**AC servo motor for machine-tool feed drives, frame 100**

**Who and why**
- Builders and repairers of machine tools need a compact, flange-mounted AC servo motor to drive a feed axis. They buy it, and have it repaired, through dealers.
- We wind and machine motors. Volume: 3,000 a year.

**Performance**
- 3 N m continuous at standstill, 12 N m peak, 6000 rpm.
- Holds 3.5 N m with the power off.
- A belt pulls 200 N across the middle of the shaft end at full speed, without thrust. Bearings last 15,000 hours at that load.

**Fits the machine**
- Flange 100 mm square, IEC 60072 FF115: pilot 95 j6, 3 mm high; four 9 mm holes on a 115 mm circle. M8 bolts and 16 mm washers go in from the motor's side.
- Shaft end 14 k6 x 30 mm, key 5 x 5 x 25 mm, M5 centre thread.
- At most 320 mm behind the mounting face, 130 mm above the shaft's axis, and 10 kg.

**Fits the amplifier and its cables**
- 300 V DC link, 30 A rms at peaks; 24 V output for holding.
- Reads a two-pole resolver (7 V, 10 kHz), three rotor-position signals (12 V) and a winding-temperature trip.
- Power plug 1 1/4-18 UNEF, insert 20-15; signal plug M23, 17 contacts. Both cables leave toward the machine, as a panel stands behind the motor.

**Environment**
- Coolant and oil splash, IP65. Air up to 40 °C, with no fan or cooling supply.

**Building and repair**
- Fitters assemble by hand. No lead may be soldered or cut once the winding is in the motor.
- A dealer's workshop must reach the feedback units without disturbing the shaft's bearings.

# The design

## What the numbers ask for

Three cases size the motor:

- **Heat:** 3 N m at standstill, with only the outer surface to cool it.
- **Strength:** 12 N m peak together with 200 N on the shaft end.
- **Speed:** 6000 rpm, which loads magnets, bearings and the 300 V supply.

Stations below count from the mounting face and are negative behind it.

## A long motor in a 100 mm square

The flange fixes the width, so torque has to come from length. With a rotor of 47 mm, a stack of 100 mm needs a shear of 2 x 3 / (π x 0.047² x 0.1) = 8.6 kPa. I allow about 10 kPa without a fan.

| Choice | Taken | Alternative | Why it loses |
|---|---|---|---|
| Stack | 100 mm | 60 mm | needs 14.4 kPa |
| Poles | 6, 300 Hz at full speed | 8, 400 Hz | eddy loss at equal flux density rises by (4/3)² = 1.8 |
| Housing | extrusion between two castings | one deep casting | 1° of draft over 195 mm takes 3.4 mm from a 7.5 mm wall |
| Brake | behind the front bearing | behind the rear bearing | 60 K of warming shifts it 11e-6 x 195 x 60 = 0.13 mm, out of a 0.2 mm gap |
| Front bearing | 35 mm outside | 40 mm outside | the brake's screws on a 45 mm circle would leave 0.35 mm of wall; 35 mm leaves 2.85 mm |

From front to back come the flange with seal, locating bearing and brake; the stator and rotor; the rear bearing; and the feedback units under a cover. Both connectors stand on top and face the shaft.

## Winding within 300 V and 30 A

Eighteen slots hold nine coils, three in series per phase. Each has 18 turns of two 0.9 mm wires. I estimate 28 V per 1000 rpm, still to be measured.

- **Current:** that voltage gives √3 x 28 / 104.7 = 0.46 N m/A, so about 6.5 A rms at standstill and 26 A at the peak.
- **Voltage:** back-EMF at 6000 rpm is 168 V, against 300/√2 = 212 V available.
- **Copper:** 6.5 A / 1.27 mm² = 5.1 A/mm²; at standstill one phase may carry √2 times that, 7.2 A/mm².

Film liners and wedges keep 5 mm of surface between wire and bare iron at the slot's mouth. Three thermistors, one per phase, trip at 130 °C.

The stack is shrunk into the housing with 0.1 mm of interference and heat-conducting epoxy. If both warmed evenly by 107 K, the aluminium would outgrow that fit (11e-6 x 85 x 107 = 0.1 mm). A 4 mm dowel in the stack's keyway therefore takes the torque: 12 N m / 0.041 m = 290 N, or 23 MPa in shear, where a soft steel pin yields at about 140 MPa. A second dowel behind the stack stops it from sliding back.

## Magnets at 6000 rpm

Four rings of six samarium-cobalt shells are glued to a laminated core. Each shell pulls outward with 0.0123 kg x 0.021 m x 628² = 102 N. A glass bandage 0.3 mm thick carries this at about 13 MPa and leaves 0.5 mm to the stator.

The rear half of the core is stacked face down. Its magnets then stand 10°, half a slot, from the front ones, which counters cogging. End plates hold the bandage's edges and give bare metal to drill for balance.

## Shaft and bearings under the belt

The bearings' centres are 194.5 mm apart. The front one carries 200 x 229.5 / 194.5 = 236 N, plus 90 N of axial preload. For a 6003 with 6.0 kN, the equivalent load is 0.56 x 236 + 1.95 x 90 = 308 N, and the life is (6000/308)³ / 0.36 = about 20,500 hours. The 6202 at the rear floats against a wave spring, and an O-ring in its seat keeps the outer ring from creeping.

The shaft is weakest at the machine-side keyway. On the 11 mm left there, 12 N m gives 46 MPa of torsion and the belt at most 19 MPa of bending. With notch factors of 3 and 2.1 for the keyway's end, on the full 14 mm, both make √(3 x (3 x 22)² + (2.1 x 9.3)²) = 116 MPa. C45 bears about 250 MPa in reversed bending, so it holds.

## Holding without power

A bought 24 V permanent-magnet brake holds 4 N m. Its pilot clamps the front bearing's outer ring, and its hub is keyed and pressed onto the shaft. Only steel lies between bearing and pole face, so the gap stays as the motor warms. Shims set the gap, a feeler gauge checks it, and then a guard closes it against loose leads.

## Keeping coolant out and letting bolts in

Both spigots and the cover have 1.5 mm O-rings in 1.2 mm grooves, a squeeze of a fifth. Connector gaskets, sealing rings under the brake's screws and retaining compound round the dowels close the other ways in. A two-lip FKM seal behind a splash ring guards the shaft.

The housing's corner fins are milled away over the first 49 mm. A radius of 8.5 mm round each bolt lets the 16 mm washers in.

## Pieces at 3,000 a year

| Piece | Material | Process and what it asks |
|---|---|---|
| Flange | A380 | die-cast; 3 mm ribs, drafted pockets, turned seats |
| Housing | 6063-T6 | extruded, so fins and grooves run its full length; then bored and milled |
| Rear housing | A356 | gravity die-cast; a slide forms the lead openings |
| Cover | 5052-H32 | laser-cut; flat, with the groove in its neighbour |
| Rating plate | 5052-H32 | laser-cut, anodised |
| Laminations | M400-50A, 0.5 mm | stamped, 600,000 of each kind |
| Liners, wedges | PET | die-cut, bent hot |
| Shaft | C45 | turned, keywayed, hardened under the seal, ground |
| End plates, brake guard | 6061-T6 | turned |
| Splash ring, bandage rings | stainless 303 | turned |
| Sensor disc | 11SMnPb30 | turned, broached |
| Rotor position board | FR4 | etched, fitted with three Hall switches, not yet drawn |

Bearings, seal, brake, resolver, magnets, connectors and small hardware are bought.

## Leads that come apart

Winding, thermistors, brake, resolver and board each have a keyed plug and socket. The winding's two sockets reach through windows in the rear bearing wall. The brake's leads run through a notch in the stack. Connectors are wired on the bench; their plugs drop through the pad and are pushed home from behind. Phase leads are 1.5 mm², and the power contacts take 23 A, or 41 A at peaks. The earth contact mates 1.5 mm before the others, and its lead is screwed to the rear housing.

## Order of assembly and repair

1. Shrink the impregnated stator into the housing, sliding its keyway over the first dowel.
2. Fit bearing and brake to the flange.
3. Build and balance the rotor, then join it to the flange.
4. Guide the rotor in on a fixture, plug in the brake, and screw the flange down.
5. Fit the rear housing, connectors, resolver, sensor disc and board.
6. Time resolver and board to the back-EMF, then close the cover.

Taking off the cover opens the way to all the feedback units, with both bearings left in place.

## Check against the brief

| Target | Verdict |
|---|---|
| 3 N m continuous in 40 °C air | to be tested: temperature rise |
| 12 N m peak | 26 A of 30 A by estimate, saturation still to be worked out; shaft and dowel hold; magnets to be tested hot |
| 6000 rpm | 168 V of 212 V by estimate; torque at that speed to be tested |
| Hold 3.5 N m | 4 N m by the brake's rating; to be tested hot |
| 200 N, 15,000 h | met for fatigue, about 20,500 h; grease life to be tested |
| Flange, bolts and shaft end | met: pilot 95 x 3 mm, four 9 mm holes on 115 mm, 17 mm of room for 16 mm washers; end 14 x 30 mm, key 5 x 5 x 25 mm, M5 |
| 320 mm behind the face | met, 287 mm over the cover's screws |
| 130 mm above the axis | met: 106 mm to the power cap, about 118 mm to a cap's cord |
| 10 kg | estimated at 8 to 9 kg; to be weighed |
| Amplifier and plugs | met for plugs (1 1/4-18 UNEF with 20-15, M23 with 17 contacts), 24 V brake, 7 V resolver and temperature trip; both cables leave forward; the 12 V board's Hall switches are still to be drawn; contact numbers to be matched to the cables |
| IP65 | to be tested |
| No soldering or cutting of leads | met: five plug pairs, one screwed earth lug |
| Feedback within reach | met: all lies behind the rear bearing, which the shaft nut doesn't hold |

The stator's shrink fit is nearly used up when the thermistors trip. The tolerances of seat and stack must be set against what is left, and the interference raised if they exceed it.

Three trade-offs remain. The brake is for holding: its 4 N m cannot resist the motor's peak. Its gap depends on a fitter's shims. A workshop that changes the resolver must time it again to the back-EMF.

design.py (build123d, millimetres) builds the pieces and their assembly, and ends with product, the parts list, where each made piece names the folder of its shop programs. Its other words: bodies: what moves as one, the first standing still; joins: how the copies of a body hold; joints: a tree, each at 0 in the pose drawn; cables: drawn only; order: each copy with the way it comes from, and how far; show: about six seconds of the product at work; part_of: the larger machine; in_place: wound, tied or threaded where it sits; carries: the load of its use; yearly: how many are made in a year; spec: the ratings, loads, sizes and flows of such a product; drives: what moves each axis; tools: tool points with their payload. Part 1 of 3:

FILE: design.py
"""Brushless AC servo motor: flange 100, 3 N m, 6000 rpm, with holding brake, resolver and rotor position board.

Round pieces are built along their own z, which is the motor's axis, and their y points up. Stations along
the axis (names that end in _AT) count from the mounting face, and are negative behind it.
"""
import math
from functools import cache

from build123d import *


SIDE = 100
AXIS_HEIGHT = SIDE / 2
LEAD_IN = 0.5
EDGE_BREAK = 0.3  # on the cut edges of both castings that a hand meets
STOCK, GRAVITY_STOCK = 0.5, 1.2  # left for machining on the die casting and on the gravity casting
CORE_DRAFT = 2.5
M3, M4, M5 = (3, 0.5), (4, 0.7), (5, 0.8)  # diameter, pitch
M3_CLEAR, M4_CLEAR = 3.4, 4.5

# Flange: IEC 60072 FF115, pilot 95 j6, holes for M8
FLANGE_T, FLANGE_CORNER, FLANGE_DRAFT = 15, 8, 1.2
PILOT_D, PILOT_H = 95, 3
BOLT_CIRCLE, BOLT_HOLE = 115, 9
SCREW_OUT, SCREW_ACROSS = 45, 29
SLOT_W, SLOT_DEPTH = 9, 8
RECESS_D, RECESS_LEDGE = 82, 0.1  # a step in the die at the level of the ribs
FLOOR_AT, FLOOR_T = -12, 4
HUB_D, HUB_FACE_AT, HUB_BOSS_D, HUB_SCREW_R = 39, -1, 15, 22.5
HUB_SCREW_HOLE, HUB_COUNTERBORE, HUB_COUNTERBORE_L = 4.3, 8.2, 5
SEALING_RING_D, SEALING_RING_T = 8, 1  # DIN 7603 A, under each hub screw
HUB_SCREW_ANGLE, RIB_ANGLE = 90, 30
RIB_W, RIB_PAD_D, POCKET_BLEND, FLOOR_BLEND = 3, 8, 2.5, 1.5
INNER_HUB_D, INNER_BOSS_D = 43, 10
RIM_POCKETS, RIM_POCKET_R, RIM_POCKET_W, RIM_POCKET_DEPTH = ((4.5, 40.5), (49.5, 85.5)), 45, 3.8, 12
SEAL_D, SEAL_W, SEAL_AT, SEAL_PRESS = 32, 7, -12, 0.2  # DIN 3760, 17 x 32 x 7
SEAL_LIP_D, SEAL_LIP_AT, RING_RELIEF_D = 28, -13.5, 31

# Spigots of both castings, each with an O-ring
FRONT_SPIGOT_D, FRONT_SPIGOT_BORE, REAR_SPIGOT_D, REAR_SPIGOT_BORE = 84, 77, 90, 82
SPIGOT_PLAY, SPIGOT_L = 0.07, 6
ORING_CORD, ORING_GROOVE_DEPTH, ORING_GROOVE_W, ORING_GROOVE_FROM = 1.5, 1.2, 2, 2

# Housing
HOUSING_AT, HOUSING_L = -FLANGE_T, 195
GROOVES = ((13, 18, 2), (20.5, 25, 4.5))  # from, to, depth; either side of the middle of each face
GROOVE_R, EDGE_R = 1.2, 0.6
LAND_EDGE = 33.5
FIN_TIP, FIN_W, FIN_PITCH, FIN_H, FINS = 61.5, 2.6, 6.4, 4.5, 3
RELIEF_L, RELIEF_R = 49, 8.5  # round each mounting bolt: room for an ISO 7089 M8 washer
EXTRUDED_BORE, STATOR_SEAT_D, FRONT_COUNTERBORE_L, REAR_COUNTERBORE_L = 82.5, 85, 7, 15
HOUSING_THREAD_L, HOUSING_DRILL_L = 12, 15

# Rear housing; its own z counts from the joint face
REAR_AT, REAR_L = HOUSING_AT - HOUSING_L, 70
REAR_CORNERS, REAR_BLEND, REAR_DRAFT = 124, 5, 0.6
POCKET_W, POCKET_OUT, POCKET_DRAFT, REAR_FLANGE_T = 12, 45.5, 0.8, 10
PAD_W, PAD_FOOT, PAD_TOP, PAD_FRONT, PAD_REAR, PAD_BEVEL = 91, 38, 58, -3, -50, 2
PORT_Z = -27.5
PORT_FLOOR = 30
CHAMBER_D, CHAMBER_DRAFT = 85, 1.3
WALL_Z, WALL_T = -10, 4
BEARING_BOSS_Z, BEARING_BOSS_D, SPRING_SEAT_Z, WALL_BORE = 2, 45, -12, 27
RESOLVER_RING_D, RESOLVER_RING_H, BOSS_D = 57, 2.5, 9
CLAMP_R, CLAMP_ANGLE, EARTH_R, EARTH_ANGLE = 29.5, 30, 35, 8
WINDOW_PLAY, WINDOW_R = 1.25, 3.25  # round the stator's sockets
COVER_SCREW_X, COVER_SCREW_Y, COVER_THREAD_L, COVER_DRILL_L = 31, 41.5, 10, 13
PAD_THREAD_L, PAD_DRILL_L = 7.5, 9.5

# Cover with its O-ring, connector gaskets, rating plate
COVER_T, COVER_SIDE, COVER_CORNERS = 5, 98.5, 122
SCALLOP_D, SCALLOP_PITCH, SCALLOP_OUT = 6, 9, 62
COVER_GROOVE_D, PORT_GASKET_T, SQUEEZE = 90, 0.5, 0.2
COVER_AT, COVER_ORING_BORE = REAR_AT - REAR_L, COVER_GROOVE_D - ORING_GROOVE_W
PLATE_L, PLATE_W, PLATE_T, PLATE_AT = 70, 24, 0.5, -110

# Angled connectors and their caps; lengths count from the middle of the base
# Signal: M23 x 1, 17 contacts. Power: MIL-DTL-5015 shell 20, 1 1/4-18 UNEF, insert 20-15, seven contacts of size 12
SIGNAL = dict(y=-22.5, base=37, holes=31, body=33, notch=8.5, top=37, bevel=9.5, back=12, axis=23, thread=(23, 1), thread_name="M23 x 1", bore=19, port=22,
              collar=26.5, skirt=28.5, grip=30, skirt_from=23, grip_from=37, rim=2, end=53, ribs=60, pin=1, tail=12)
POWER = dict(y=22, base=45, holes=39, body=42, notch=8.5, top=46, bevel=10, back=11, axis=28, thread=(31.75, 25.4 / 18), thread_name="1 1/4-18 UNEF", bore=27, port=28,
             collar=36, skirt=37, grip=39, skirt_from=26, grip_from=39.5, rim=4.5, end=54.5, ribs=72, pin=2.4, tail=16)
# Threads, bores, ports and contacts of both connectors
BASE_T, BASE_CORNER, NOTCH_R, SHELL_EDGE, SHELL_BLEND = 3.5, 3, 4, 0.8, 2
INSERT_FROM, INSERT_L, PIN_TIP, CAP_WALL = 24, 14, 46, 3.5
EARTH_PIN_LEAD, EARTH_SPRING_T, EARTH_SPRING_W, EARTH_SPRING_PRESS = 1.5, 0.4, 4, 0.2  # the earth pin mates first, and its spring bonds the shell
STUD_D, STUD_NECK, STUD_H, GRIP_RIB = 6, 3, 3.5, 0.4
BASE_HEIGHT = AXIS_HEIGHT + PAD_TOP + PORT_GASKET_T * (1 - SQUEEZE)
CORD_D, FERRULE_D, FERRULE_L, EYE_T = 0.8, 2.6, 8, 0.5

# Stator: 18 slots, 9 coils over 3 slots each
LAMINATION_T, LAMINATIONS = 0.5, 200
STACK_L, STACK_AT = LAMINATION_T * LAMINATIONS, -85
STACK_END_AT = STACK_AT - STACK_L
STATOR_D, STATOR_BORE = STATOR_SEAT_D + 0.1, 48
SLOTS, COIL_SPAN, TOOTH_W, SLOT_MOUTH = 18, 3, 4.2, 2.2
SLOT_TOP, SLOT_BOTTOM = 25, 36.5
SLOT_PITCH, COILS = 360 / SLOTS, SLOTS // 2
FIRST_SLOT = -SLOT_PITCH  # brings the three phase ends beside the power socket
WELD_NOTCH_D, WELD_NOTCHES = 3, 6
NOTCH_W, NOTCH_FLOOR, KEY_NOTCH_ANGLE, LEAD_NOTCH_ANGLE = 4.1, 39.4, 270, 330  # each behind a tooth: the keyway, and the way of the brake's leads
# Two dowels ISO 2338, sealed into the housing's underside with retaining compound: the stack slides onto the first, and the second stands behind it
PIN_D, PIN_L, PIN_HOLE = 4, 10, 3.98
STATOR_PINS = [(0, STACK_END_AT + 2 * PIN_D), (2 * PIN_D, STACK_END_AT - PIN_D / 2)]  # off the middle, station
LINER_T, LINER_CUFF, RESIN = 0.25, 3, 0.02
WEDGE_T, WEDGE_LEG = 0.35, 3  # a U that lies inside the liner: it laps it by its legs, 5 from the wire to bare iron
COIL_TOP = SLOT_TOP + 0.2
END_TURN_L, END_TURN_STRAIGHT, END_TURN_W, END_TURN_H = 24, 4, 6, 10
END_TURN_INNER, END_TURN_OUTER = 28.8, 35.6
END_TURN_AT = STACK_END_AT - END_TURN_L
THERMISTOR_COILS, THERMISTOR_R, THERMISTOR_TURN = (5, 6, 7), 33, 29  # one bead in each phase; degrees from its coil's first slot

# Keyed sockets and their plugs: width, height, length, depth of the mouth, wall, how far the plug stands out.
# Two are laced and bonded to the rear end turns, in a jig on the stack's keyway, and reach through the bearing wall
POWER_SOCKET = dict(w=24, h=8, l=19, mouth=10, wall=1, proud=7, r=33.5, coil=8)
THERMISTOR_SOCKET = dict(w=8, h=5, l=19, mouth=6, wall=0.6, proud=3, r=33.5, coil=4)
SOCKET_TURN, PLUG_PRESS = 34, 0.04
BRAKE_SOCKET = dict(w=8, h=4.5, l=6, mouth=4.5, wall=0.5, proud=2, r=35.75, angle=LEAD_NOTCH_ANGLE)
RESOLVER_SOCKET = dict(w=14, h=4.5, l=6, mouth=4.5, wall=0.5, proud=1.5, r=26.25, angle=110)
HALL_SOCKET = dict(w=11.9, h=4.5, l=6, mouth=4.5, wall=0.5, proud=1.5)  # JST PH
SOCKET_WAYS, SOCKET_PITCH, SOCKET_X, SOCKET_Y = 5, 2, -11, 24

# Rotor: 6 poles, 4 rings of magnets. The rear half of the core is stacked face down, so its ribs set its magnets half a slot on, against cogging
CORE_D, CORE_SEAT_D, CORE_PRESS, PLATE_PRESS = 40, 24, 0.03, 0.06  # the press fit centres the laminations, and two opposite tabs drive
CORE_KEYWAY_W, CORE_KEYWAY_DEPTH, CORE_TAB_W, CORE_TAB_H = 4, 1.8, 3.9, 1.5
CORE_RIB_W, CORE_RIB_H, SKEW = 3.2, 0.8, SLOT_PITCH / 4
POLES, MAGNET_RINGS, MAGNET_T, MAGNET_ARC, MAGNET_PLAY = 6, 4, 3.2, 50, 0.3
MAGNET_PITCH = STACK_L / MAGNET_RINGS
MAGNET_L, MAGNET_D, BANDAGE_T = MAGNET_PITCH - MAGNET_PLAY, CORE_D + 2 * MAGNET_T, 0.3
END_PLATE_RIM_L, END_PLATE_LAND, END_PLATE_CONE, END_PLATE_SEAT_D = 8, 1, 3, 43.4
BALANCE_D, BALANCE_L = 39, 9  # a bare hub on each end plate, which is drilled to balance the rotor
END_PLATE_L = END_PLATE_RIM_L + BALANCE_L
RING_D, RING_LIP_T, RING_LIP_BORE = 46.4, 1, 40

# Shaft: end 14 k6 x 30, key DIN 6885 A 5 x 5 x 25, centre thread M5
END_D, END_L, END_CHAMFER = 14, 30, 1
KEY_W, KEY_L, KEY_DEPTH, KEY_AT, KEY_FIT = 5, 25, 3, 15, 0.02  # keyways P9
CENTRE_THREAD_L, CENTRE_DRILL_L, CENTRE_MOUTH = 12.5, 17, 7
SPLASH_D, SPLASH_T, SPLASH_AT = 27, 2.5, -4
PULL_THREAD, PULL_CIRCLE = (2.5, 0.45), 22  # two holes to draw the splash ring off
FRONT_BEARING, FRONT_BEARING_AT = (17, 35, 10, 22.8, 4.8), -25  # 6003: bore, outside, width, over the inner ring, ball
REAR_BEARING, REAR_BEARING_AT = (15, 35, 11, 21.4, 6), -220  # 6202
BEARING_FIT, FLOATING_PLAY = 0.005, 0.02  # k5 on the shaft; the rear bearing floats, and an O-ring in its seat keeps it from creeping
FRONT_CLIP, BRAKE_CLIP = (16.2, 1, 1.1), (19, 1.2, 1.3)  # DIN 471 17 and 20: groove, thickness, groove's width
BEARING_SHIM_D, BEARING_SHIM_T = 24, 0.3  # DIN 988; chosen to leave no play between the front bearing and its circlip
COLLAR_D, COLLAR_AT, SHOULDER_D, SHOULDER_EDGE = 28, STACK_AT + END_PLATE_L, 20, 0.3
CORE_SEAT_END_AT = STACK_END_AT - END_PLATE_L - 2 * LEAD_IN
BRAKE_SEAT_D, BRAKE_PRESS, BRAKE_HUB_AT, BRAKE_HUB_L = 20, 0.03, -55, 18  # the hub is pressed on, so it holds without play
BRAKE_KEY_W, BRAKE_KEY_L, BRAKE_KEY_DEPTH = 6, 14, 3.5  # DIN 6885 A 6 x 6 x 14
BRAKE_KEY_AT = BRAKE_HUB_AT + BRAKE_HUB_L / 2
SHIM_D, SHIM_T = 28, 0.5  # DIN 988; shared out before and behind the hub by depth gauge, they set the brake's gap
SENSOR_SEAT_D, SENSOR_PLAY, SENSOR_SEAT_AT, SENSOR_SEAT_END_AT = 12.7, 0.02, -225, -251.5
SENSOR_KEY_W, SENSOR_KEY_L, SENSOR_KEY_DEPTH, SENSOR_KEYWAY_TO = 3, 22, 1.8, 7.75  # DIN 6885 A 3 x 3 x 22: it clocks resolver and disc to the poles
SENSOR_KEY_AT = (SENSOR_SEAT_AT + SENSOR_SEAT_END_AT) / 2
NUT_THREAD, NUT_RELIEF_D, NUT_RELIEF_W, NUT_D, NUT_H, TAIL_AT = (10, 0.75), 8.8, 2, 18, 5, -260.5
TAIL_CENTRE_D = 4

# Holding brake. It lies behind the locating bearing, with only steel between the two, so its gap stays as the motor warms
BRAKE_D, BRAKE_BORE, BRAKE_FLANGE_D, BRAKE_FLANGE_T, BRAKE_PILOT_L, BRAKE_THREAD_L = 63, 32, 70, 8, 2.2, 9.5
BRAKE_HUB_D, ARMATURE_D, ARMATURE_T, BRAKE_GAP = 29, 61, 7, 0.2
BRAKE_AT = FRONT_BEARING_AT - BRAKE_PILOT_L
HUB_END_AT = BRAKE_AT + 0.2  # the hub stays clear of the brake, whose pilot clamps the bearing's outer ring
BRAKE_L = BRAKE_AT - (BRAKE_HUB_AT + ARMATURE_T + BRAKE_GAP)
GUARD_BORE, GUARD_D, GUARD_L, GUARD_EDGE = BRAKE_D + 0.1, 66, 22, 0.3  # it keeps the brake's leads off the armature

# Rear bearing's spring, resolver, rotor position sensor
WAVE_BORE, WAVE_D, WAVE_T, WAVE_H, WAVES = 28, 34.5, 0.4, 2.3, 3
RESOLVER_D, RESOLVER_BODY_D, RESOLVER_BORE, RESOLVER_L, RESOLVER_FLANGE_T = 52.4, 49, 33, 20, 3  # size 21
RESOLVER_ROTOR_D, RESOLVER_ROTOR_L = 32.2, 18
RESOLVER_AT = REAR_AT + WALL_Z - WALL_T
BOSS_TOP_AT = RESOLVER_AT - RESOLVER_RING_H
CLAMP_AT, CLAMP_D, CLAMP_T, CLAMP_HEEL_W = RESOLVER_AT - RESOLVER_FLANGE_T, 9.5, 1.5, 1.8
SPACER_L, SPACER_AF, SPACER_THREAD_L = 30, 5.5, 6
DISC_AT, DISC_D, DISC_HUB_D, DISC_HUB_L, DISC_T, DISC_STEP = SENSOR_SEAT_AT - RESOLVER_ROTOR_L, 40, 20, 7.5, 2, 1
SENSOR_MAGNET_BORE, SENSOR_MAGNET_T = 30, 3
NUT_AT = DISC_AT - DISC_HUB_L - DISC_T - DISC_STEP
BOARD_D, BOARD_BORE, BOARD_T = 69, 24, 1.6
BOARD_SLOT_W, BOARD_SLOT_L = 3.3, 8.5  # the board turns 5 degrees either way, to be timed
BOARD_AT = CLAMP_AT - CLAMP_T - SPACER_L - BOARD_T
HALL_R, HALL_STEP = 17.5, 240 / POLES
LUG_T, LUG_L, LOCK_WASHER_T, BOND_WASHER_T = 0.8, 14, 0.5, 0.4
PHASE_WIRE, BRAKE_WIRE, SIGNAL_WIRE, JUMPER_WIRE = 2.4, 1.2, 1, 1.6

UP = (Align.CENTER, Align.CENTER, Align.MIN)
DOWN = (Align.CENTER, Align.CENTER, Align.MAX)


def tan(degrees):
    return math.tan(math.radians(degrees))


def polar(r, degrees):
    return r * math.cos(math.radians(degrees)), r * math.sin(math.radians(degrees))


def three(r, first):
    return [polar(r, first + 120 * k) for k in range(3)]


def four(x, y):
    return [(x, y), (-x, y), (-x, -y), (x, -y)]


def coil_angle(k, turn=0):
    """So many degrees on from the first slot of coil k."""
    return FIRST_SLOT + 2 * SLOT_PITCH * k + turn


BOLTS = [polar(BOLT_CIRCLE / 2, 45 + 90 * k) for k in range(4)]
REAR_SCREWS = four(SCREW_OUT, SCREW_ACROSS)
FLANGE_SCREWS = REAR_SCREWS + four(SCREW_ACROSS, SCREW_OUT)
HUB_SCREWS = three(HUB_SCREW_R, HUB_SCREW_ANGLE)
CLAMPS = three(CLAMP_R, CLAMP_ANGLE)
EARTH_PLACE = polar(EARTH_R, EARTH_ANGLE)
COVER_SCREWS = four(COVER_SCREW_X, COVER_SCREW_Y)
PAD_SCREWS = [(c["y"] + a, PORT_Z + b) for c in (SIGNAL, POWER) for a, b in four(c["holes"] / 2, c["holes"] / 2)]
SIGNAL["pins"] = [(0, 0), *[polar(3.6, 90 + 72 * k) for k in range(5)], *[polar(7, 90 + 360 / 11 * k) for k in range(11)]]
POWER["pins"] = [(0, 0), *[polar(7, 60 * k) for k in range(6)]]
EARTH_PIN = 6
STATOR_SOCKETS = (POWER_SOCKET, THERMISTOR_SOCKET)
POWER_SOCKET["angle"], THERMISTOR_SOCKET["angle"] = (coil_angle(s["coil"], SOCKET_TURN) for s in STATOR_SOCKETS)


def section(points, rounds=(), radius=1.0):
    """Half a section through a round piece, from (diameter, z) corners; those numbered in rounds are filleted."""
    corners = [(d / 2, z) for d, z in points]
    with BuildSketch() as sketch:
        Polygon(*corners, align=None)
        if rounds:
            fillet([sketch.vertices().sort_by_distance((*corners[k], 0))[0] for k in rounds], radius)
    return Plane.XZ * sketch.sketch


def ring(bore, outside, z0, z1, edge=0.0):
    """The section of a plain ring, with its edges broken if asked."""
    if not edge:
        return section([(bore, z0), (outside, z0), (outside, z1), (bore, z1)])
    return section([(bore + 2 * edge, z0), (outside - 2 * edge, z0), (outside, z0 + edge), (outside, z1 - edge),
                    (outside - 2 * edge, z1), (bore + 2 * edge, z1), (bore, z1 - edge), (bore, z0 + edge)])


@cache
def tapped_hole(thread, thread_l, drill_l):
    """A blind tapped hole that runs down from z = 0 and ends in the drill's point."""
    d, core = thread[0], thread[0] - thread[1]
    with BuildPart(mode=Mode.PRIVATE) as hole:
        revolve(section([(0, 0), (d, 0), (d, -thread_l), (core, -thread_l), (core, -drill_l), (0, -drill_l - core / 2 / tan(59))]), Axis.Z)
    return hole.part


def octagon(side, corners, radius):
    with BuildSketch() as sketch:
        Rectangle(side, side)
        Rectangle(corners, corners, rotation=45, mode=Mode.INTERSECT)
        fillet(sketch.vertices(), radius)
    return sketch.sketch


def face_at(piece, axis, level):
    """The largest flat face that lies square to the axis at that level."""
    return piece.faces().filter_by(axis).filter_by_position(axis, level - 0.01, level + 0.01).sort_by(SortBy.AREA)[-1]


def spigot_outline(seat, face, way):
    """Joint face, spigot and O-ring groove as (diameter, z), from outside in; the spigot points along way."""
    d, groove, near, far = seat - SPIGOT_PLAY, seat - 2 * ORING_GROOVE_DEPTH, ORING_GROOVE_FROM, ORING_GROOVE_FROM + ORING_GROOVE_W
    return [(x, face + way * z) for x, z in [(d, 0), (d, near), (groove, near), (groove, far), (d, far),
                                             (d, SPIGOT_L - LEAD_IN), (d - 2 * LEAD_IN, SPIGOT_L)]]


# ---------------------------------------------------------------- castings and housing

def rim_pockets(arcs):
    with BuildSketch() as pockets:
        for start, end in arcs:
            with PolarLocations(0, 4):
                SlotArc(Edge.make_circle(RIM_POCKET_R, start_angle=start, end_angle=end), RIM_POCKET_W)
    return pockets.sketch


@cache
def flange_casting():
    """Parted at the back of the square plate."""
    parting, top, under = -FLANGE_T - STOCK, PILOT_H + STOCK, FLOOR_AT - FLOOR_T
    spigot_end, hub_end = parting - SPIGOT_L, HUB_END_AT - STOCK
    lean = 2 * tan(CORE_DRAFT)
    with BuildPart() as casting:
        with BuildSketch(Plane.XY.offset(parting)):
            RectangleRounded(SIDE, SIDE, FLANGE_CORNER)
        extrude(amount=FLANGE_T + 2 * STOCK, taper=FLANGE_DRAFT)
        # pilot and spigot
        revolve(section([(0, top), (PILOT_D + 2 * STOCK, top), (PILOT_D + 2 * STOCK + lean * PILOT_H, STOCK), (0, STOCK)]), Axis.Z)
        revolve(section([(0, parting), (FRONT_SPIGOT_D + 2 * STOCK + lean * SPIGOT_L, parting), (FRONT_SPIGOT_D + 2 * STOCK, spigot_end), (0, spigot_end)]), Axis.Z)
        # the recess in front, down to the hub's face
        recess_d = RECESS_D - lean * (top - HUB_FACE_AT)
        revolve(section([(0, top), (RECESS_D, top), (recess_d, HUB_FACE_AT), (0, HUB_FACE_AT)]), Axis.Z, mode=Mode.SUBTRACT)
        # three pockets leave the hub with its screw bosses and ribs
        with BuildSketch(Plane.XY.offset(HUB_FACE_AT)) as pockets:
            Circle(recess_d / 2 - RECESS_LEDGE)
            Circle(HUB_D / 2, mode=Mode.SUBTRACT)
            with Locations(*HUB_SCREWS):
                Circle(HUB_BOSS_D / 2, mode=Mode.SUBTRACT)
            with PolarLocations(HUB_D / 2, 3, RIB_ANGLE):
                Circle(RIB_PAD_D / 2, mode=Mode.SUBTRACT)
                Rectangle(RECESS_D / 2, RIB_W, align=(Align.MIN, Align.CENTER), mode=Mode.SUBTRACT)
            fillet(pockets.vertices(), POCKET_BLEND)
        for pocket in drafted(pockets.sketch, FLOOR_AT - HUB_FACE_AT, -CORE_DRAFT):
            add(pocket.fillet(FLOOR_BLEND, pocket.faces().sort_by(Axis.Z)[0].edges()), mode=Mode.SUBTRACT)
        # the recess behind the floor
        revolve(section([(0, spigot_end), (FRONT_SPIGOT_BORE, spigot_end), (FRONT_SPIGOT_BORE - 2 * lean * (under - spigot_end), under), (0, under)], [2], 2), Axis.Z, mode=Mode.SUBTRACT)
        # bearing hub behind the floor
        with BuildSketch(Plane.XY.offset(hub_end)) as hub:
            Circle(INNER_HUB_D / 2)
            with Locations(*HUB_SCREWS):
                Circle(INNER_BOSS_D / 2)
            fillet([v for v in hub.vertices() if abs(math.hypot(v.X, v.Y) - INNER_HUB_D / 2) < 0.01 and abs(v.Y) > 0.01], 2)
        add(drafted(hub.sketch, under - hub_end + 1, CORE_DRAFT))
        # cored bore
        seat, bearing_front = FRONT_BEARING[1] - 2 * STOCK, FRONT_BEARING_AT + FRONT_BEARING[2] - STOCK
        revolve(section([(0, HUB_FACE_AT), (SEAL_D - STOCK, HUB_FACE_AT), (SEAL_D - STOCK - lean * 10, SEAL_AT + STOCK), (SEAL_LIP_D - 2 * STOCK, SEAL_AT + STOCK),
                         (SEAL_LIP_D - 2 * STOCK - lean * 4, bearing_front), (seat + STOCK - lean * (bearing_front - hub_end), bearing_front), (seat + STOCK, hub_end), (0, hub_end)]), Axis.Z, mode=Mode.SUBTRACT)
        # slots for the screw heads, cored bolt holes
        with BuildSketch(Plane.XY.offset(-SLOT_DEPTH)) as slots:
            with PolarLocations(0, 4), Locations((SCREW_OUT + SLOT_W / 2, SCREW_ACROSS), (SCREW_OUT + SLOT_W / 2, -SCREW_ACROSS)):
                SlotCenterToCenter(SLOT_W, SLOT_W)
        add(drafted(slots.sketch, SLOT_DEPTH + STOCK, CORE_DRAFT), mode=Mode.SUBTRACT)
        with Locations(*[(x, y, parting) for x, y in BOLTS]):
            Cone((BOLT_HOLE - STOCK - lean * FLANGE_T) / 2, (BOLT_HOLE - STOCK) / 2, STOCK - parting, align=UP, mode=Mode.SUBTRACT)
        # pockets in the joint face thin the rim out
        add(drafted(Plane.XY.offset(parting) * rim_pockets(RIM_POCKETS), RIM_POCKET_DEPTH, -CORE_DRAFT), mode=Mode.SUBTRACT)
        # the hub screws' holes are cored from both ends
        for start, way in ((HUB_FACE_AT, -1), (hub_end, 1)):
            with Locations(*[Plane((x, y, start), z_dir=(0, 0, way)) for x, y in HUB_SCREWS]):
                Cone(HUB_SCREW_HOLE / 2 - 0.1, HUB_SCREW_HOLE / 2 - 0.6, abs(parting - start), align=UP, mode=Mode.SUBTRACT)
    return casting.part


def drafted(sketch, height, angle):
    """A sketch that lies square to z, extruded by height, and widening by the angle as it goes."""
    way, level = Vector(0, 0, math.copysign(1, height)), sketch.faces()[0].center().Z
    solids = [Solid.extrude(face, way * abs(height)) for face in sketch.faces()]
    return [s.draft([f for f in s.faces() if abs(f.normal_at().Z) < 0.5], Plane((0, 0, level), z_dir=way), -angle) for s in solids]


FLANGE_BACK = spigot_outline(FRONT_SPIGOT_D, -FLANGE_T, -1)
FLANGE_FRONT = [(PILOT_D, 0), (PILOT_D, PILOT_H - LEAD_IN), (PILOT_D - 2 * LEAD_IN, PILOT_H)]
RECESS_MOUTH = [(RECESS_D + 2 * EDGE_BREAK, PILOT_H), (RECESS_D - 2 * EDGE_BREAK, PILOT_H - 2 * EDGE_BREAK)]
FLANGE_BORE = [(FRONT_BEARING[1] + 2 * LEAD_IN, HUB_END_AT), (FRONT_BEARING[1], HUB_END_AT + LEAD_IN),
               (FRONT_BEARING[1], FRONT_BEARING_AT + FRONT_BEARING[2]), (RING_RELIEF_D, FRONT_BEARING_AT + FRONT_BEARING[2]),
               (RING_RELIEF_D, SEAL_LIP_AT), (SEAL_LIP_D, SEAL_LIP_AT)]
SEAL_BORE = [(SEAL_D + LEAD_IN, HUB_FACE_AT), (SEAL_D, HUB_FACE_AT - LEAD_IN), (SEAL_D, SEAL_AT), (SEAL_LIP_D, SEAL_AT)]
BEYOND = 2 * SIDE


def make_flange():
    with BuildPart() as flange:
        add(flange_casting())
        # turned: mounting face, pilot and the mouth of the recess; joint face, spigot and hub; seal seat and bearing seat
        revolve(section([(BEYOND, 0), *FLANGE_FRONT, *RECESS_MOUTH, (0, RECESS_MOUTH[-1][1]), (0, SIDE), (BEYOND, SIDE)]), Axis.Z, mode=Mode.SUBTRACT)
        revolve(section([(BEYOND, -FLANGE_T), *FLANGE_BACK, (FRONT_SPIGOT_BORE - 6, -FLANGE_T - SPIGOT_L), (FRONT_SPIGOT_BORE - 6, HUB_END_AT),
                         (0, HUB_END_AT), (0, -SIDE), (BEYOND, -SIDE)]), Axis.Z, mode=Mode.SUBTRACT)
        revolve(section([(0, HUB_END_AT), *FLANGE_BORE, *SEAL_BORE[::-1], (0, HUB_FACE_AT)]), Axis.Z, mode=Mode.SUBTRACT)
        with Locations(*BOLTS):
            Hole(BOLT_HOLE / 2)
        with Locations(*FLANGE_SCREWS):
            Hole(M4_CLEAR / 2)
        with Locations(*[(x, y, HUB_FACE_AT) for x, y in HUB_SCREWS]):
            CounterBoreHole(HUB_SCREW_HOLE / 2, HUB_COUNTERBORE / 2, HUB_COUNTERBORE_L)
        # broken edges: the outline and the bolt holes on both faces
        for level in (0, -FLANGE_T):
            face = face_at(flange.part, Axis.Z, level)
            bolt_holes = face.edges().filter_by(GeomType.CIRCLE).filter_by(lambda e: abs(e.radius - BOLT_HOLE / 2) < 0.01)
            chamfer([*face.outer_wire().edges(), *bolt_holes], EDGE_BREAK)
    return flange.part


@cache
def housing_section():
    with BuildSketch() as profile:
        Rectangle(SIDE, SIDE)
        Rectangle(2 * (FIN_TIP - FIN_H), 2 * (FIN_TIP - FIN_H), rotation=45, mode=Mode.INTERSECT)
        Rectangle(SIDE, 2 * LAND_EDGE)
        Rectangle(2 * LAND_EDGE, SIDE)
        with PolarLocations(0, 4):
            for start, end, depth in GROOVES:
                with Locations((SIDE / 2, (start + end) / 2), (SIDE / 2, -(start + end) / 2)):
                    RectangleRounded(2 * depth, end - start, GROOVE_R, mode=Mode.SUBTRACT)
        fillet([v for v in profile.vertices() if max(abs(v.X), abs(v.Y)) > SIDE / 2 - 0.01], EDGE_R)
        with PolarLocations(FIN_TIP - FIN_H, 4, 45), GridLocations(0, FIN_PITCH, 1, FINS):
            SlotOverall(2 * FIN_H, FIN_W)
        fillet([v for v in profile.vertices() if abs((abs(v.X) + abs(v.Y)) / math.sqrt(2) - FIN_TIP + FIN_H) < 0.01], EDGE_R)
        Circle(EXTRUDED_BORE / 2, mode=Mode.SUBTRACT)
    return profile.sketch


def counterbore(seat, face, way, length, bore):
    """The seat of a spigot as (diameter, z), with lead-ins for the O-ring and for what follows; it runs along way."""
    return [(x, face + way * z) for x, z in [(seat + 2 * LEAD_IN, 0), (seat, 2 * LEAD_IN), (seat, length), (bore, length + (seat - bore) / 2 / tan(30))]]


HOUSING_FRONT_BORE = counterbore(FRONT_SPIGOT_D, 0, -1, FRONT_COUNTERBORE_L, EXTRUDED_BORE)
HOUSING_REAR_BORE = [*counterbore(REAR_SPIGOT_D, -HOUSING_L, 1, REAR_COUNTERBORE_L, STATOR_SEAT_D), (STATOR_SEAT_D, STACK_AT - HOUSING_AT)]


# A relief's two flats run from the edges of the lands to its circle round the bolt; this is how far they lean from the housing's faces
LAND_FROM_BOLT = (SIDE / 2 - BOLTS[0][0], LAND_EDGE - BOLTS[0][1])
RELIEF_LEAN = 90 + math.degrees(math.atan2(LAND_FROM_BOLT[1], LAND_FROM_BOLT[0]) - math.acos(RELIEF_R / math.hypot(*LAND_FROM_BOLT)))


def relief_path(r, run):
    """Far end and tangent point of one flat, the middle of the arc, then the other flat; for a circle of r round the first bolt."""
    (x, y), (u, v), (dx, dy), (m, _) = BOLTS[0], polar(r, RELIEF_LEAN - 90), polar(run, RELIEF_LEAN), polar(r, 225)
    half = [(x + u + dx, y + v + dy), (x + u, y + v)]
    return [*half, (x + m, y + m), *[(b, a) for a, b in half[::-1]]]


def corner_relief():
    far, start, middle, end, other = relief_path(RELIEF_R, 2 * RELIEF_R)
    with BuildSketch() as relief:
        with BuildLine():
            Polyline(end, other, (far[0], other[1]), far, start)
            ThreePointArc(start, middle, end)
        make_face()
    return relief.sketch


def make_housing():
    with BuildPart() as housing:
        extrude(housing_section(), amount=HOUSING_L, dir=(0, 0, -1))
        for bore in (HOUSING_FRONT_BORE, HOUSING_REAR_BORE):
            revolve(section([(0, bore[0][1]), *bore, (0, bore[-1][1])]), Axis.Z, mode=Mode.SUBTRACT)
        # reamed holes for the stator's pins, in the underside
        with Locations(*[Plane((x, -SIDE / 2, station - HOUSING_AT), z_dir=(0, 1, 0)) for x, station in STATOR_PINS]):
            Cylinder(PIN_HOLE / 2, PIN_L, align=UP, mode=Mode.SUBTRACT)
            Cone(PIN_HOLE / 2 + LEAD_IN, PIN_HOLE / 2, LEAD_IN, align=UP, mode=Mode.SUBTRACT)
        # the corner fins are milled away behind the flange, to let the mounting bolts in
        with BuildSketch():
            with PolarLocations(0, 4):
                add(corner_relief())
        extrude(amount=RELIEF_L, dir=(0, 0, -1), mode=Mode.SUBTRACT)
        with Locations(*FLANGE_SCREWS):
            add(tapped_hole(M4, HOUSING_THREAD_L, HOUSING_DRILL_L), mode=Mode.SUBTRACT)
        with Locations(*[Location((x, y, -HOUSING_L), (180, 0, 0)) for x, y in REAR_SCREWS]):
            add(tapped_hole(M4, HOUSING_THREAD_L, HOUSING_DRILL_L), mode=Mode.SUBTRACT)
    return housing.part


def side_pockets(width):
    with BuildSketch() as pockets:
        with GridLocations(2 * POCKET_OUT + POCKET_W, 2 * SCREW_ACROSS, 2, 2):
            SlotCenterToCenter(POCKET_W, width)
    return pockets.sketch


@cache
def port_cores():
    """The two lead openings in the pad, as the top slide forms them."""
    with BuildPart(mode=Mode.PRIVATE) as cores:
        for c in (SIGNAL, POWER):
            with Locations(Plane((c["y"], PAD_TOP + 3, PORT_Z), z_dir=(0, -1, 0))):
                Cone(c["port"] / 2 + 1, c["port"] / 2, PAD_TOP + 3 - PORT_FLOOR, align=UP)
    return cores.part


@cache
def rear_casting():
    """Parted at the front of the pad."""
    front, back, wall_back = SPIGOT_L + GRAVITY_STOCK, -REAR_L - GRAVITY_STOCK, WALL_Z - WALL_T
    lean = 2 * tan(CORE_DRAFT)
    with BuildPart() as casting:
        outline = Plane.XY.offset(PAD_FRONT) * octagon(SIDE, REAR_CORNERS, REAR_BLEND)
        extrude(outline, amount=GRAVITY_STOCK - PAD_FRONT, taper=2 * CORE_DRAFT, dir=(0, 0, 1))
        add(drafted(outline, back - PAD_FRONT, -REAR_DRAFT))
        revolve(section([(0, GRAVITY_STOCK), (REAR_SPIGOT_D + 2 * GRAVITY_STOCK + lean * SPIGOT_L, GRAVITY_STOCK), (REAR_SPIGOT_D + 2 * GRAVITY_STOCK, front), (0, front)]), Axis.Z)
        # connector pad, bevelled at its front
        with BuildSketch(Plane.XY.offset(PAD_FRONT)) as pad:
            with Locations((0, PAD_FOOT)):
                Rectangle(PAD_W, PAD_TOP + GRAVITY_STOCK + 0.5 - PAD_FOOT, align=(Align.CENTER, Align.MIN))
        add(drafted(pad.sketch, PAD_REAR - PAD_FRONT, -REAR_DRAFT - 0.2))
        extrude(pad.sketch, amount=PAD_BEVEL, taper=45, dir=(0, 0, 1))
        # pockets for the screws
        add(drafted(Plane.XY.offset(-REAR_FLANGE_T) * side_pockets(POCKET_W), back + REAR_FLANGE_T, POCKET_DRAFT), mode=Mode.SUBTRACT)
        # winding chamber and sensor chamber, either side of the bearing wall
        revolve(section([(0, front), (REAR_SPIGOT_BORE, front), (REAR_SPIGOT_BORE - 2 * tan(2) * (front - WALL_Z), WALL_Z), (0, WALL_Z)], [2], 2), Axis.Z, mode=Mode.SUBTRACT)
        revolve(section([(0, back), (CHAMBER_D, back), (CHAMBER_D - 2 * tan(CHAMBER_DRAFT) * (wall_back - back), wall_back), (0, wall_back)], [2], 2), Axis.Z, mode=Mode.SUBTRACT)
        # bearing boss
        mouth = BEARING_BOSS_Z + GRAVITY_STOCK
        revolve(section([(0, mouth), (BEARING_BOSS_D, mouth), (BEARING_BOSS_D + lean * (mouth - WALL_Z), WALL_Z), (BEARING_BOSS_D + 10, WALL_Z),
                         (BEARING_BOSS_D + 10, WALL_Z - 1), (0, WALL_Z - 1)], [2], 2), Axis.Z)
        # resolver seat with its clamp bosses, and the earth boss
        ring_top = wall_back - RESOLVER_RING_H - GRAVITY_STOCK
        with BuildSketch(Plane.XY.offset(ring_top)) as seat:
            Circle(RESOLVER_RING_D / 2)
            with Locations(*CLAMPS):
                Circle(BOSS_D / 2)
            fillet([v for v in seat.vertices() if abs(math.hypot(v.X, v.Y) - RESOLVER_RING_D / 2) < 0.01 and abs(v.Y) > 0.01], 2)
            with Locations(EARTH_PLACE):
                Circle(BOSS_D / 2)
        add(drafted(seat.sketch, RESOLVER_RING_H + GRAVITY_STOCK + 1, 2 * CORE_DRAFT))
        # cored bore
        bore = REAR_BEARING[1] - 2 * GRAVITY_STOCK
        revolve(section([(0, mouth), (bore, mouth), (bore - lean * 14, SPRING_SEAT_Z + GRAVITY_STOCK), (WALL_BORE, SPRING_SEAT_Z + GRAVITY_STOCK), (WALL_BORE - lean * 8, wall_back - GRAVITY_STOCK),
                         (RESOLVER_D - 2 * GRAVITY_STOCK - lean * 6, wall_back - GRAVITY_STOCK), (RESOLVER_D - 2 * GRAVITY_STOCK, ring_top), (0, ring_top)]), Axis.Z, mode=Mode.SUBTRACT)
        add(port_cores(), mode=Mode.SUBTRACT)
    return casting.part


REAR_FRONT = spigot_outline(REAR_SPIGOT_D, 0, 1)
REAR_SEAT_D = REAR_BEARING[1] + FLOATING_PLAY
REAR_BEARING_BORE = [(REAR_BEARING[1] + 2 * LEAD_IN, BEARING_BOSS_Z), (REAR_SEAT_D, BEARING_BOSS_Z - LEAD_IN), (REAR_SEAT_D, SPRING_SEAT_Z)]
BEARING_ORING_AT, BEARING_GROOVE_D = REAR_BEARING_AT + REAR_BEARING[2] / 2, REAR_BEARING[1] + 2 * ORING_GROOVE_DEPTH
BEARING_GROOVE_Z = BEARING_ORING_AT - REAR_AT - ORING_GROOVE_W / 2
RESOLVER_SEAT = [(RESOLVER_D + 0.04 + LEAD_IN, BOSS_TOP_AT - REAR_AT), (RESOLVER_D + 0.04, BOSS_TOP_AT - REAR_AT + LEAD_IN), (RESOLVER_D + 0.04, RESOLVER_AT - REAR_AT)]
BEARING_BOSS_FACED_D, RESOLVER_SEAT_FACED_D = 50, 82


def window_size(s):
    return s["w"] + 2 * WINDOW_PLAY, s["h"] + 2 * WINDOW_PLAY


def make_rear_housing():
    with BuildPart() as rear:
        add(rear_casting())
        # turned: joint face, spigot, bearing seat and its groove; cover face and resolver seat
        revolve(section([(BEYOND, 0), *REAR_FRONT, (BEARING_BOSS_FACED_D, SPIGOT_L), (BEARING_BOSS_FACED_D, BEARING_BOSS_Z), *REAR_BEARING_BORE,
                         (0, SPRING_SEAT_Z), (0, SIDE), (BEYOND, SIDE)]), Axis.Z, mode=Mode.SUBTRACT)
        revolve(section([(BEYOND, -REAR_L), (RESOLVER_SEAT_FACED_D, -REAR_L), (RESOLVER_SEAT_FACED_D, BOSS_TOP_AT - REAR_AT), *RESOLVER_SEAT,
                         (0, RESOLVER_AT - REAR_AT), (0, -SIDE), (BEYOND, -SIDE)]), Axis.Z, mode=Mode.SUBTRACT)
        revolve(ring(WALL_BORE, BEARING_GROOVE_D, BEARING_GROOVE_Z, BEARING_GROOVE_Z + ORING_GROOVE_W), Axis.Z, mode=Mode.SUBTRACT)
        # milled: the windows for the stator's sockets and the groove for the cover's O-ring
        with BuildSketch():
            for s in STATOR_SOCKETS:
                with Locations(polar(s["r"], s["angle"])):
                    RectangleRounded(*window_size(s), WINDOW_R, rotation=s["angle"] - 90)
        extrude(amount=BOSS_TOP_AT - REAR_AT - 1, mode=Mode.SUBTRACT)
        revolve(ring(COVER_GROOVE_D - ORING_GROOVE_W, COVER_GROOVE_D + ORING_GROOVE_W, -REAR_L, ORING_GROOVE_DEPTH - REAR_L), Axis.Z, mode=Mode.SUBTRACT)
        # the pad's face, and the holes
        with Locations((0, PAD_TOP, 0)):
            Box(BEYOND, SIDE, BEYOND, align=(Align.CENTER, Align.MIN, Align.CENTER), mode=Mode.SUBTRACT)
        with Locations(*[Plane((x, PAD_TOP, z), z_dir=(0, 1, 0)) for x, z in PAD_SCREWS]):
            add(tapped_hole(M3, PAD_THREAD_L, PAD_DRILL_L), mode=Mode.SUBTRACT)
        with Locations(*REAR_SCREWS):
            Hole(M4_CLEAR / 2)
        with Locations(*CLAMPS):
            Hole(M3[0] / 2)
        with Locations(EARTH_PLACE):
            Hole(M4[0] / 2)
        with Locations(*[Location((x, y, -REAR_L), (180, 0, 0)) for x, y in COVER_SCREWS]):
            add(tapped_hole(M4, COVER_THREAD_L, COVER_DRILL_L), mode=Mode.SUBTRACT)
        # broken edges: the outlines of the joint face and the cover face, and the pad's but for its bevelled front
        for level in (0, -REAR_L):
            chamfer(face_at(rear.part, Axis.Z, level).outer_wire().edges(), EDGE_BREAK)
        chamfer(face_at(rear.part, Axis.Y, PAD_TOP).outer_wire().edges().sort_by(Axis.Z)[:-1], EDGE_BREAK)
    return rear.part


def make_cover():
    with BuildPart() as cover:
        with BuildSketch():
            add(octagon(COVER_SIDE, COVER_CORNERS, 2))
            with PolarLocations(SCALLOP_OUT, 4, 45), GridLocations(0, SCALLOP_PITCH, 1, 2):
                Circle(SCALLOP_D / 2, mode=Mode.SUBTRACT)
            with Locations(*COVER_SCREWS):
                Circle(M4_CLEAR / 2, mode=Mode.SUBTRACT)
        extrude(amount=COVER_T)
    return cover.part


def make_port_gasket(c):
    with BuildPart() as gasket:
        with BuildSketch():
            RectangleRounded(c["base"], c["base"], BASE_CORNER)
            Circle(c["port"] / 2 + 1, mode=Mode.SUBTRACT)
            with GridLocations(c["holes"], c["holes"], 2, 2):
                Circle(M3_CLEAR / 2, mode=Mode.SUBTRACT)
        extrude(amount=PORT_GASKET_T)
    return gasket.part


def make_rating_plate():
    with BuildPart() as plate:
        with BuildSketch():
            RectangleRounded(PLATE_L, PLATE_W, 2)
        extrude(amount=PLATE_T)
    return plate.part


def make_brake_guard():
    with BuildPart() as guard:
        revolve(ring(GUARD_BORE, GUARD_D, 0, GUARD_L, GUARD_EDGE), Axis.Z)
    return guard.part


# ---------------------------------------------------------------- stator

def slot_half_width(r, inset=0.0):
    """Half the width of a slot between parallel teeth, r from the axis and inset from their flanks."""
    return r * tan(SLOT_PITCH / 2) - (TOOTH_W / 2 + inset) / math.cos(math.radians(SLOT_PITCH / 2))


SLOT_CENTRE = (SLOT_BOTTOM + TOOTH_W / 2) / (1 + math.sin(math.radians(SLOT_PITCH / 2)))
SLOT_R = SLOT_BOTTOM - SLOT_CENTRE


def slot_shape(top, inset=0.0):
    """A pear-shaped slot with a round bottom."""
    x, y = polar(SLOT_R - inset, 90 + SLOT_PITCH / 2)
    with BuildSketch() as slot:
        with BuildLine():
            Polyline((SLOT_CENTRE + x, y), (top, slot_half_width(top, inset)), (top, -slot_half_width(top, inset)), (SLOT_CENTRE + x, -y))
            ThreePointArc((SLOT_CENTRE + x, -y), (SLOT_BOTTOM - inset, 0), (SLOT_CENTRE + x, y))
        make_face()
    return slot.sketch


def make_stator_lamination():
    with BuildPart() as lamination:
        with BuildSketch():
            Circle(STATOR_D / 2)
            Circle(STATOR_BORE / 2, mode=Mode.SUBTRACT)
            with PolarLocations(0, SLOTS):
                add(slot_shape(SLOT_TOP), mode=Mode.SUBTRACT)
            with PolarLocations(STATOR_BORE / 2, SLOTS):
                Rectangle(4, SLOT_MOUTH, mode=Mode.SUBTRACT)
            with PolarLocations(STATOR_D / 2, WELD_NOTCHES, SLOT_PITCH / 2):
                Circle(WELD_NOTCH_D / 2, mode=Mode.SUBTRACT)
            for angle in (KEY_NOTCH_ANGLE, LEAD_NOTCH_ANGLE):
                with PolarLocations(STATOR_D / 2, 1, angle):
                    RectangleRounded(STATOR_D - 2 * NOTCH_FLOOR, NOTCH_W, 0.5, mode=Mode.SUBTRACT)
        extrude(amount=LAMINATION_T)
    return lamination.part


def make_slot_liner():
    with BuildPart() as liner:
        with BuildSketch():
            add(slot_shape(SLOT_TOP + RESIN, RESIN))
            add(slot_shape(SLOT_TOP, RESIN + LINER_T), mode=Mode.SUBTRACT)
        extrude(amount=STACK_L / 2 + LINER_CUFF, both=True)
    return liner.part


# The wedge's bend touches both legs of the liner, and bridges the slot's mouth
WEDGE_CENTRE = (SLOT_TOP + RESIN - (TOOTH_W / 2 + 2 * RESIN + LINER_T)) / (1 - math.sin(math.radians(SLOT_PITCH / 2)))
WEDGE_R = WEDGE_CENTRE - SLOT_TOP - RESIN


def wedge_outline(r, leg):
    """A U of radius r about the middle of the wedge's bend, with its legs along the slot's flanks."""
    (x, y), (dx, dy) = polar(r, 90 + SLOT_PITCH / 2), polar(leg, SLOT_PITCH / 2)
    x += WEDGE_CENTRE
    with BuildSketch() as outline:
        with BuildLine():
            Polyline((x, y), (x + dx, y + dy), (x + dx, -y - dy), (x, -y))
            ThreePointArc((x, -y), (WEDGE_CENTRE - r, 0), (x, y))
        make_face()
    return outline.sketch


def make_slot_wedge():
    with BuildPart() as wedge:
        with BuildSketch():
            add(wedge_outline(WEDGE_R, WEDGE_LEG))
            add(wedge_outline(WEDGE_R - WEDGE_T, WEDGE_LEG + 1), mode=Mode.SUBTRACT)
        extrude(amount=STACK_L / 2 + LINER_CUFF, both=True)
    return wedge.part


def coil_section(plane, inner, outer, inner_h, outer_h, inner_r, outer_r):
    """The wire bundle's section on a plane whose x points away from the axis."""
    with BuildSketch() as bundle:
        Polygon((inner, -inner_h / 2), (outer, -outer_h / 2), (outer, outer_h / 2), (inner, inner_h / 2), align=None)
        fillet(bundle.vertices().group_by(Axis.X)[-1], outer_r)
        fillet(bundle.vertices().group_by(Axis.X)[0], inner_r)
    return plane * bundle.sketch


def make_coil():
    """18 turns of two 0.9 wires. Each end turn arches over two slots: inside its neighbour as it rises, outside the other as it falls."""
    # drawn as one solid bundle, without the lacing and the strips of insulation between the phases
    inset, span, straight = 2 * RESIN + LINER_T, COIL_SPAN * SLOT_PITCH, STACK_L / 2 + END_TURN_STRAIGHT
    in_slot = (COIL_TOP, SLOT_BOTTOM - inset, 2 * slot_half_width(COIL_TOP, inset), 2 * slot_half_width(SLOT_BOTTOM - inset, inset), 0.6, SLOT_R - inset - 0.02)
    rise, shoulder = END_TURN_L - END_TURN_STRAIGHT - END_TURN_H / 2, 22
    # angle from the slot, height, tilt of the section, how far the bundle has left the slot's shape, how far it has crossed over
    arch = [(0, 0, 0, 0, 0), (0.1, 0.12, 2, 0.17, 0), (0.5, 0.28, 8, 0.52, 0), (2.5, 0.52, 22, 0.95, 0), (7, 0.76, 42, 1, 0), (14, 0.94, 68, 1, 0), (shoulder, 1, 90, 1, 0.1)]
    stations = [*arch, (span / 2, 1, 90, 1, 0.5), *[(span - a, h, 180 - t, f, 1 - c) for a, h, t, f, c in arch[::-1]]]
    sections = []
    for angle, height, tilt, formed, crossed in stations:
        r = END_TURN_INNER + crossed * (END_TURN_OUTER - END_TURN_INNER)
        free = (r - END_TURN_W / 2, r + END_TURN_W / 2, END_TURN_H, END_TURN_H, 2.5, 2.5)
        plane = Plane(Location((0, 0, straight + height * rise), (0, 0, angle)) * Rotation(-tilt, 0, 0))
        sections.append(coil_section(plane, *[a + formed * (b - a) for a, b in zip(in_slot, free)]))
    with BuildPart() as coil:
        loft(sections)
        mirror(about=Plane.XY)
        for end in (sections[0], sections[-1]):
            extrude(end, amount=2 * straight, dir=(0, 0, -1))
        # in each slot the wires lie inside the wedge
        with BuildSketch():
            with PolarLocations(0, 2, 0, span, endpoint=True):
                add(wedge_outline(2 * WEDGE_R, WEDGE_LEG + 0.5))
                add(wedge_outline(WEDGE_R - WEDGE_T - RESIN, 2 * WEDGE_LEG), mode=Mode.SUBTRACT)
        extrude(amount=STACK_L / 2 + LINER_CUFF + 0.5, both=True, mode=Mode.SUBTRACT)
    return coil.part


def make_thermistor():
    with BuildPart() as thermistor:
        with BuildSketch():
            SlotOverall(6, 3, rotation=90)
        extrude(amount=-2)
    return thermistor.part


# ---------------------------------------------------------------- rotor

BEARING_SHIM_AT = FRONT_BEARING_AT + FRONT_BEARING[2]
FRONT_CLIP_AT = BEARING_SHIM_AT + BEARING_SHIM_T
BRAKE_CLIP_AT = BRAKE_HUB_AT + BRAKE_HUB_L + SHIM_T
# each circlip lies against the front flank of its groove
FRONT_GROOVE_AT, BRAKE_GROOVE_AT = FRONT_CLIP_AT + FRONT_CLIP[1] - FRONT_CLIP[2], BRAKE_CLIP_AT + BRAKE_CLIP[1] - BRAKE_CLIP[2]
SHAFT_FRONT = [(COLLAR_D, BRAKE_HUB_AT - SHIM_T, LEAD_IN), (BRAKE_SEAT_D + BRAKE_PRESS, FRONT_BEARING_AT, SHOULDER_EDGE),
               (FRONT_BEARING[0] + BEARING_FIT, 0, LEAD_IN), (END_D, END_L, END_CHAMFER)]

SHAFT_REAR = [(CORE_SEAT_D, CORE_SEAT_END_AT, LEAD_IN), (SHOULDER_D, REAR_BEARING_AT + REAR_BEARING[2], SHOULDER_EDGE), (REAR_BEARING[0] + BEARING_FIT, SENSOR_SEAT_AT, SHOULDER_EDGE),
              (SENSOR_SEAT_D - SENSOR_PLAY, SENSOR_SEAT_END_AT, LEAD_IN), (NUT_THREAD[0], TAIL_AT, LEAD_IN)]
# seat, width, length, depth, station; the long one takes the laminations' tabs, runs out over the shoulder behind them, and is cut on both sides for balance
CORE_KEYWAY_FROM, CORE_KEYWAY_TO = STACK_AT + CORE_KEYWAY_W, CORE_SEAT_END_AT - CORE_KEYWAY_W / 2
CORE_KEYWAY = (CORE_SEAT_D, CORE_KEYWAY_W, CORE_KEYWAY_FROM - CORE_KEYWAY_TO, CORE_KEYWAY_DEPTH, (CORE_KEYWAY_FROM + CORE_KEYWAY_TO) / 2)
KEYWAYS = [(END_D, KEY_W - KEY_FIT, KEY_L, KEY_DEPTH, KEY_AT), (BRAKE_SEAT_D, BRAKE_KEY_W - KEY_FIT, BRAKE_KEY_L, BRAKE_KEY_DEPTH, BRAKE_KEY_AT), CORE_KEYWAY,
           (SENSOR_SEAT_D, SENSOR_KEY_W - KEY_FIT, SENSOR_KEY_L, SENSOR_KEY_DEPTH, SENSOR_KEY_AT)]


def stepped(steps, way):
    """(diameter, station) along the steps of the shaft from the collar outward, each with its lead-in."""
    points, start = [], COLLAR_AT
    for d, end, lead_in in steps:
        points += [(d, start), (d, end - way * lead_in), (d - 2 * lead_in, end)]
        start = end
    return points


def make_shaft():
    with BuildPart() as shaft:
        revolve(section([(0, END_L), *stepped(SHAFT_FRONT, 1)[::-1], *stepped(SHAFT_REAR, -1), (0, TAIL_AT)]), Axis.Z)
        # circlip grooves and thread relief
        revolve(ring(FRONT_CLIP[0], COLLAR_D, FRONT_GROOVE_AT, FRONT_GROOVE_AT + FRONT_CLIP[2]), Axis.Z, mode=Mode.SUBTRACT)
        revolve(ring(BRAKE_CLIP[0], COLLAR_D, BRAKE_GROOVE_AT, BRAKE_GROOVE_AT + BRAKE_CLIP[2]), Axis.Z, mode=Mode.SUBTRACT)
        revolve(ring(NUT_RELIEF_D, COLLAR_D, SENSOR_SEAT_END_AT - NUT_RELIEF_W, SENSOR_SEAT_END_AT), Axis.Z, mode=Mode.SUBTRACT)
        for side, keyways in ((1, KEYWAYS), (-1, [CORE_KEYWAY])):
            for d, width, length, depth, station in keyways:
                with BuildSketch(Plane((0, side * (d / 2 - depth), station), x_dir=(0, 0, 1), z_dir=(0, side, 0))):
                    SlotOverall(length, width)
                extrude(amount=2 * depth, mode=Mode.SUBTRACT)
        # centre holes
        with Locations((0, 0, END_L)):
            add(tapped_hole(M5, CENTRE_THREAD_L, CENTRE_DRILL_L), mode=Mode.SUBTRACT)
        revolve(section([(0, END_L), (CENTRE_MOUTH, END_L), (0, END_L - CENTRE_MOUTH / 2 / tan(30))]), Axis.Z, mode=Mode.SUBTRACT)
        revolve(section([(0, TAIL_AT), (TAIL_CENTRE_D, TAIL_AT), (0, TAIL_AT + TAIL_CENTRE_D / 2 / tan(30))]), Axis.Z, mode=Mode.SUBTRACT)
    return shaft.part


SPLASH_BORE, SPLASH_EDGE = FRONT_BEARING[0] + BEARING_FIT - 0.03, 0.3


def make_splash_ring():
    with BuildPart() as splash:
        revolve(ring(SPLASH_BORE, SPLASH_D, 0, SPLASH_T, SPLASH_EDGE), Axis.Z)
        with PolarLocations(PULL_CIRCLE / 2, 2):
            Hole(PULL_THREAD[0] / 2)
    return splash.part


def make_rotor_lamination():
    with BuildPart() as lamination:
        with BuildSketch():
            Circle(CORE_D / 2)
            Circle((CORE_SEAT_D - CORE_PRESS) / 2, mode=Mode.SUBTRACT)
            with PolarLocations(CORE_SEAT_D / 2, 2, 90):  # the tabs that drive the shaft
                RectangleRounded(2 * CORE_TAB_H, CORE_TAB_W, 0.5)
            with PolarLocations(CORE_D / 2, POLES, 180 / POLES + SKEW):  # the ribs that place the magnets
                RectangleRounded(2 * CORE_RIB_H, CORE_RIB_W, 0.4)
        extrude(amount=LAMINATION_T)
    return lamination.part


END_PLATE_BORE = CORE_SEAT_D - PLATE_PRESS
END_PLATE_OUTSIDE = [(MAGNET_D, 0), (MAGNET_D, END_PLATE_LAND), (END_PLATE_SEAT_D, END_PLATE_CONE), (END_PLATE_SEAT_D, END_PLATE_RIM_L - LEAD_IN),
                     (END_PLATE_SEAT_D - 2 * LEAD_IN, END_PLATE_RIM_L), (BALANCE_D, END_PLATE_RIM_L), (BALANCE_D, END_PLATE_L - LEAD_IN), (BALANCE_D - 2 * LEAD_IN, END_PLATE_L)]
END_PLATE_INSIDE = [(END_PLATE_BORE + 2 * LEAD_IN, END_PLATE_L), (END_PLATE_BORE, END_PLATE_L - LEAD_IN), (END_PLATE_BORE, LEAD_IN), (END_PLATE_BORE + 2 * LEAD_IN, 0)]


# Each rotor is balanced to G2.5 by radial holes in both hubs: up to five of 6 x 5.5 in each take out 26 g mm.
# They differ from rotor to rotor and are left out
def make_end_plate():
    with BuildPart() as plate:
        revolve(section(END_PLATE_OUTSIDE + END_PLATE_INSIDE), Axis.Z)
    return plate.part


RING_BORE, RING_L = END_PLATE_SEAT_D + 2 * BANDAGE_T - 0.08, END_PLATE_RIM_L - END_PLATE_CONE - LEAD_IN
RING_OUTSIDE = [(RING_D, -RING_L), (RING_D, RING_LIP_T - 0.3), (RING_D - 0.6, RING_LIP_T)]
RING_INSIDE = [(RING_LIP_BORE, RING_LIP_T), (RING_LIP_BORE, 0), (RING_BORE, 0), (RING_BORE, 0.3 - RING_L), (RING_BORE + 0.6, -RING_L)]


def make_bandage_ring():
    with BuildPart() as bandage_ring:
        revolve(section(RING_OUTSIDE + RING_INSIDE), Axis.Z)
    return bandage_ring.part


def make_magnet():
    with BuildPart() as magnet:
        revolve(ring(CORE_D + 2 * RESIN, MAGNET_D, 0, MAGNET_L), Axis.Z, MAGNET_ARC)
    return magnet.part


def make_bandage():  # three layers of glass tape
    half = [(d, STACK_L / 2 + z) for d, z in END_PLATE_OUTSIDE[1:4]]
    inside = [(d, -z) for d, z in half[::-1]] + half
    with BuildPart() as bandage:
        revolve(section(inside + [(d + 2 * BANDAGE_T, z) for d, z in inside[::-1]]), Axis.Z)
    return bandage.part


def sensor_keyway():
    """Along x; JS9, a push fit on the key."""
    with BuildSketch() as keyway:
        Rectangle(SENSOR_KEYWAY_TO, SENSOR_KEY_W, align=(Align.MIN, Align.CENTER))
    return keyway.sketch


def make_sensor_disc():
    with BuildPart() as disc:
        revolve(section(DISC_OUTSIDE + DISC_INSIDE), Axis.Z)
        extrude(sensor_keyway(), amount=DISC_L, mode=Mode.SUBTRACT)
    return disc.part


DISC_L = DISC_HUB_L + DISC_T + DISC_STEP
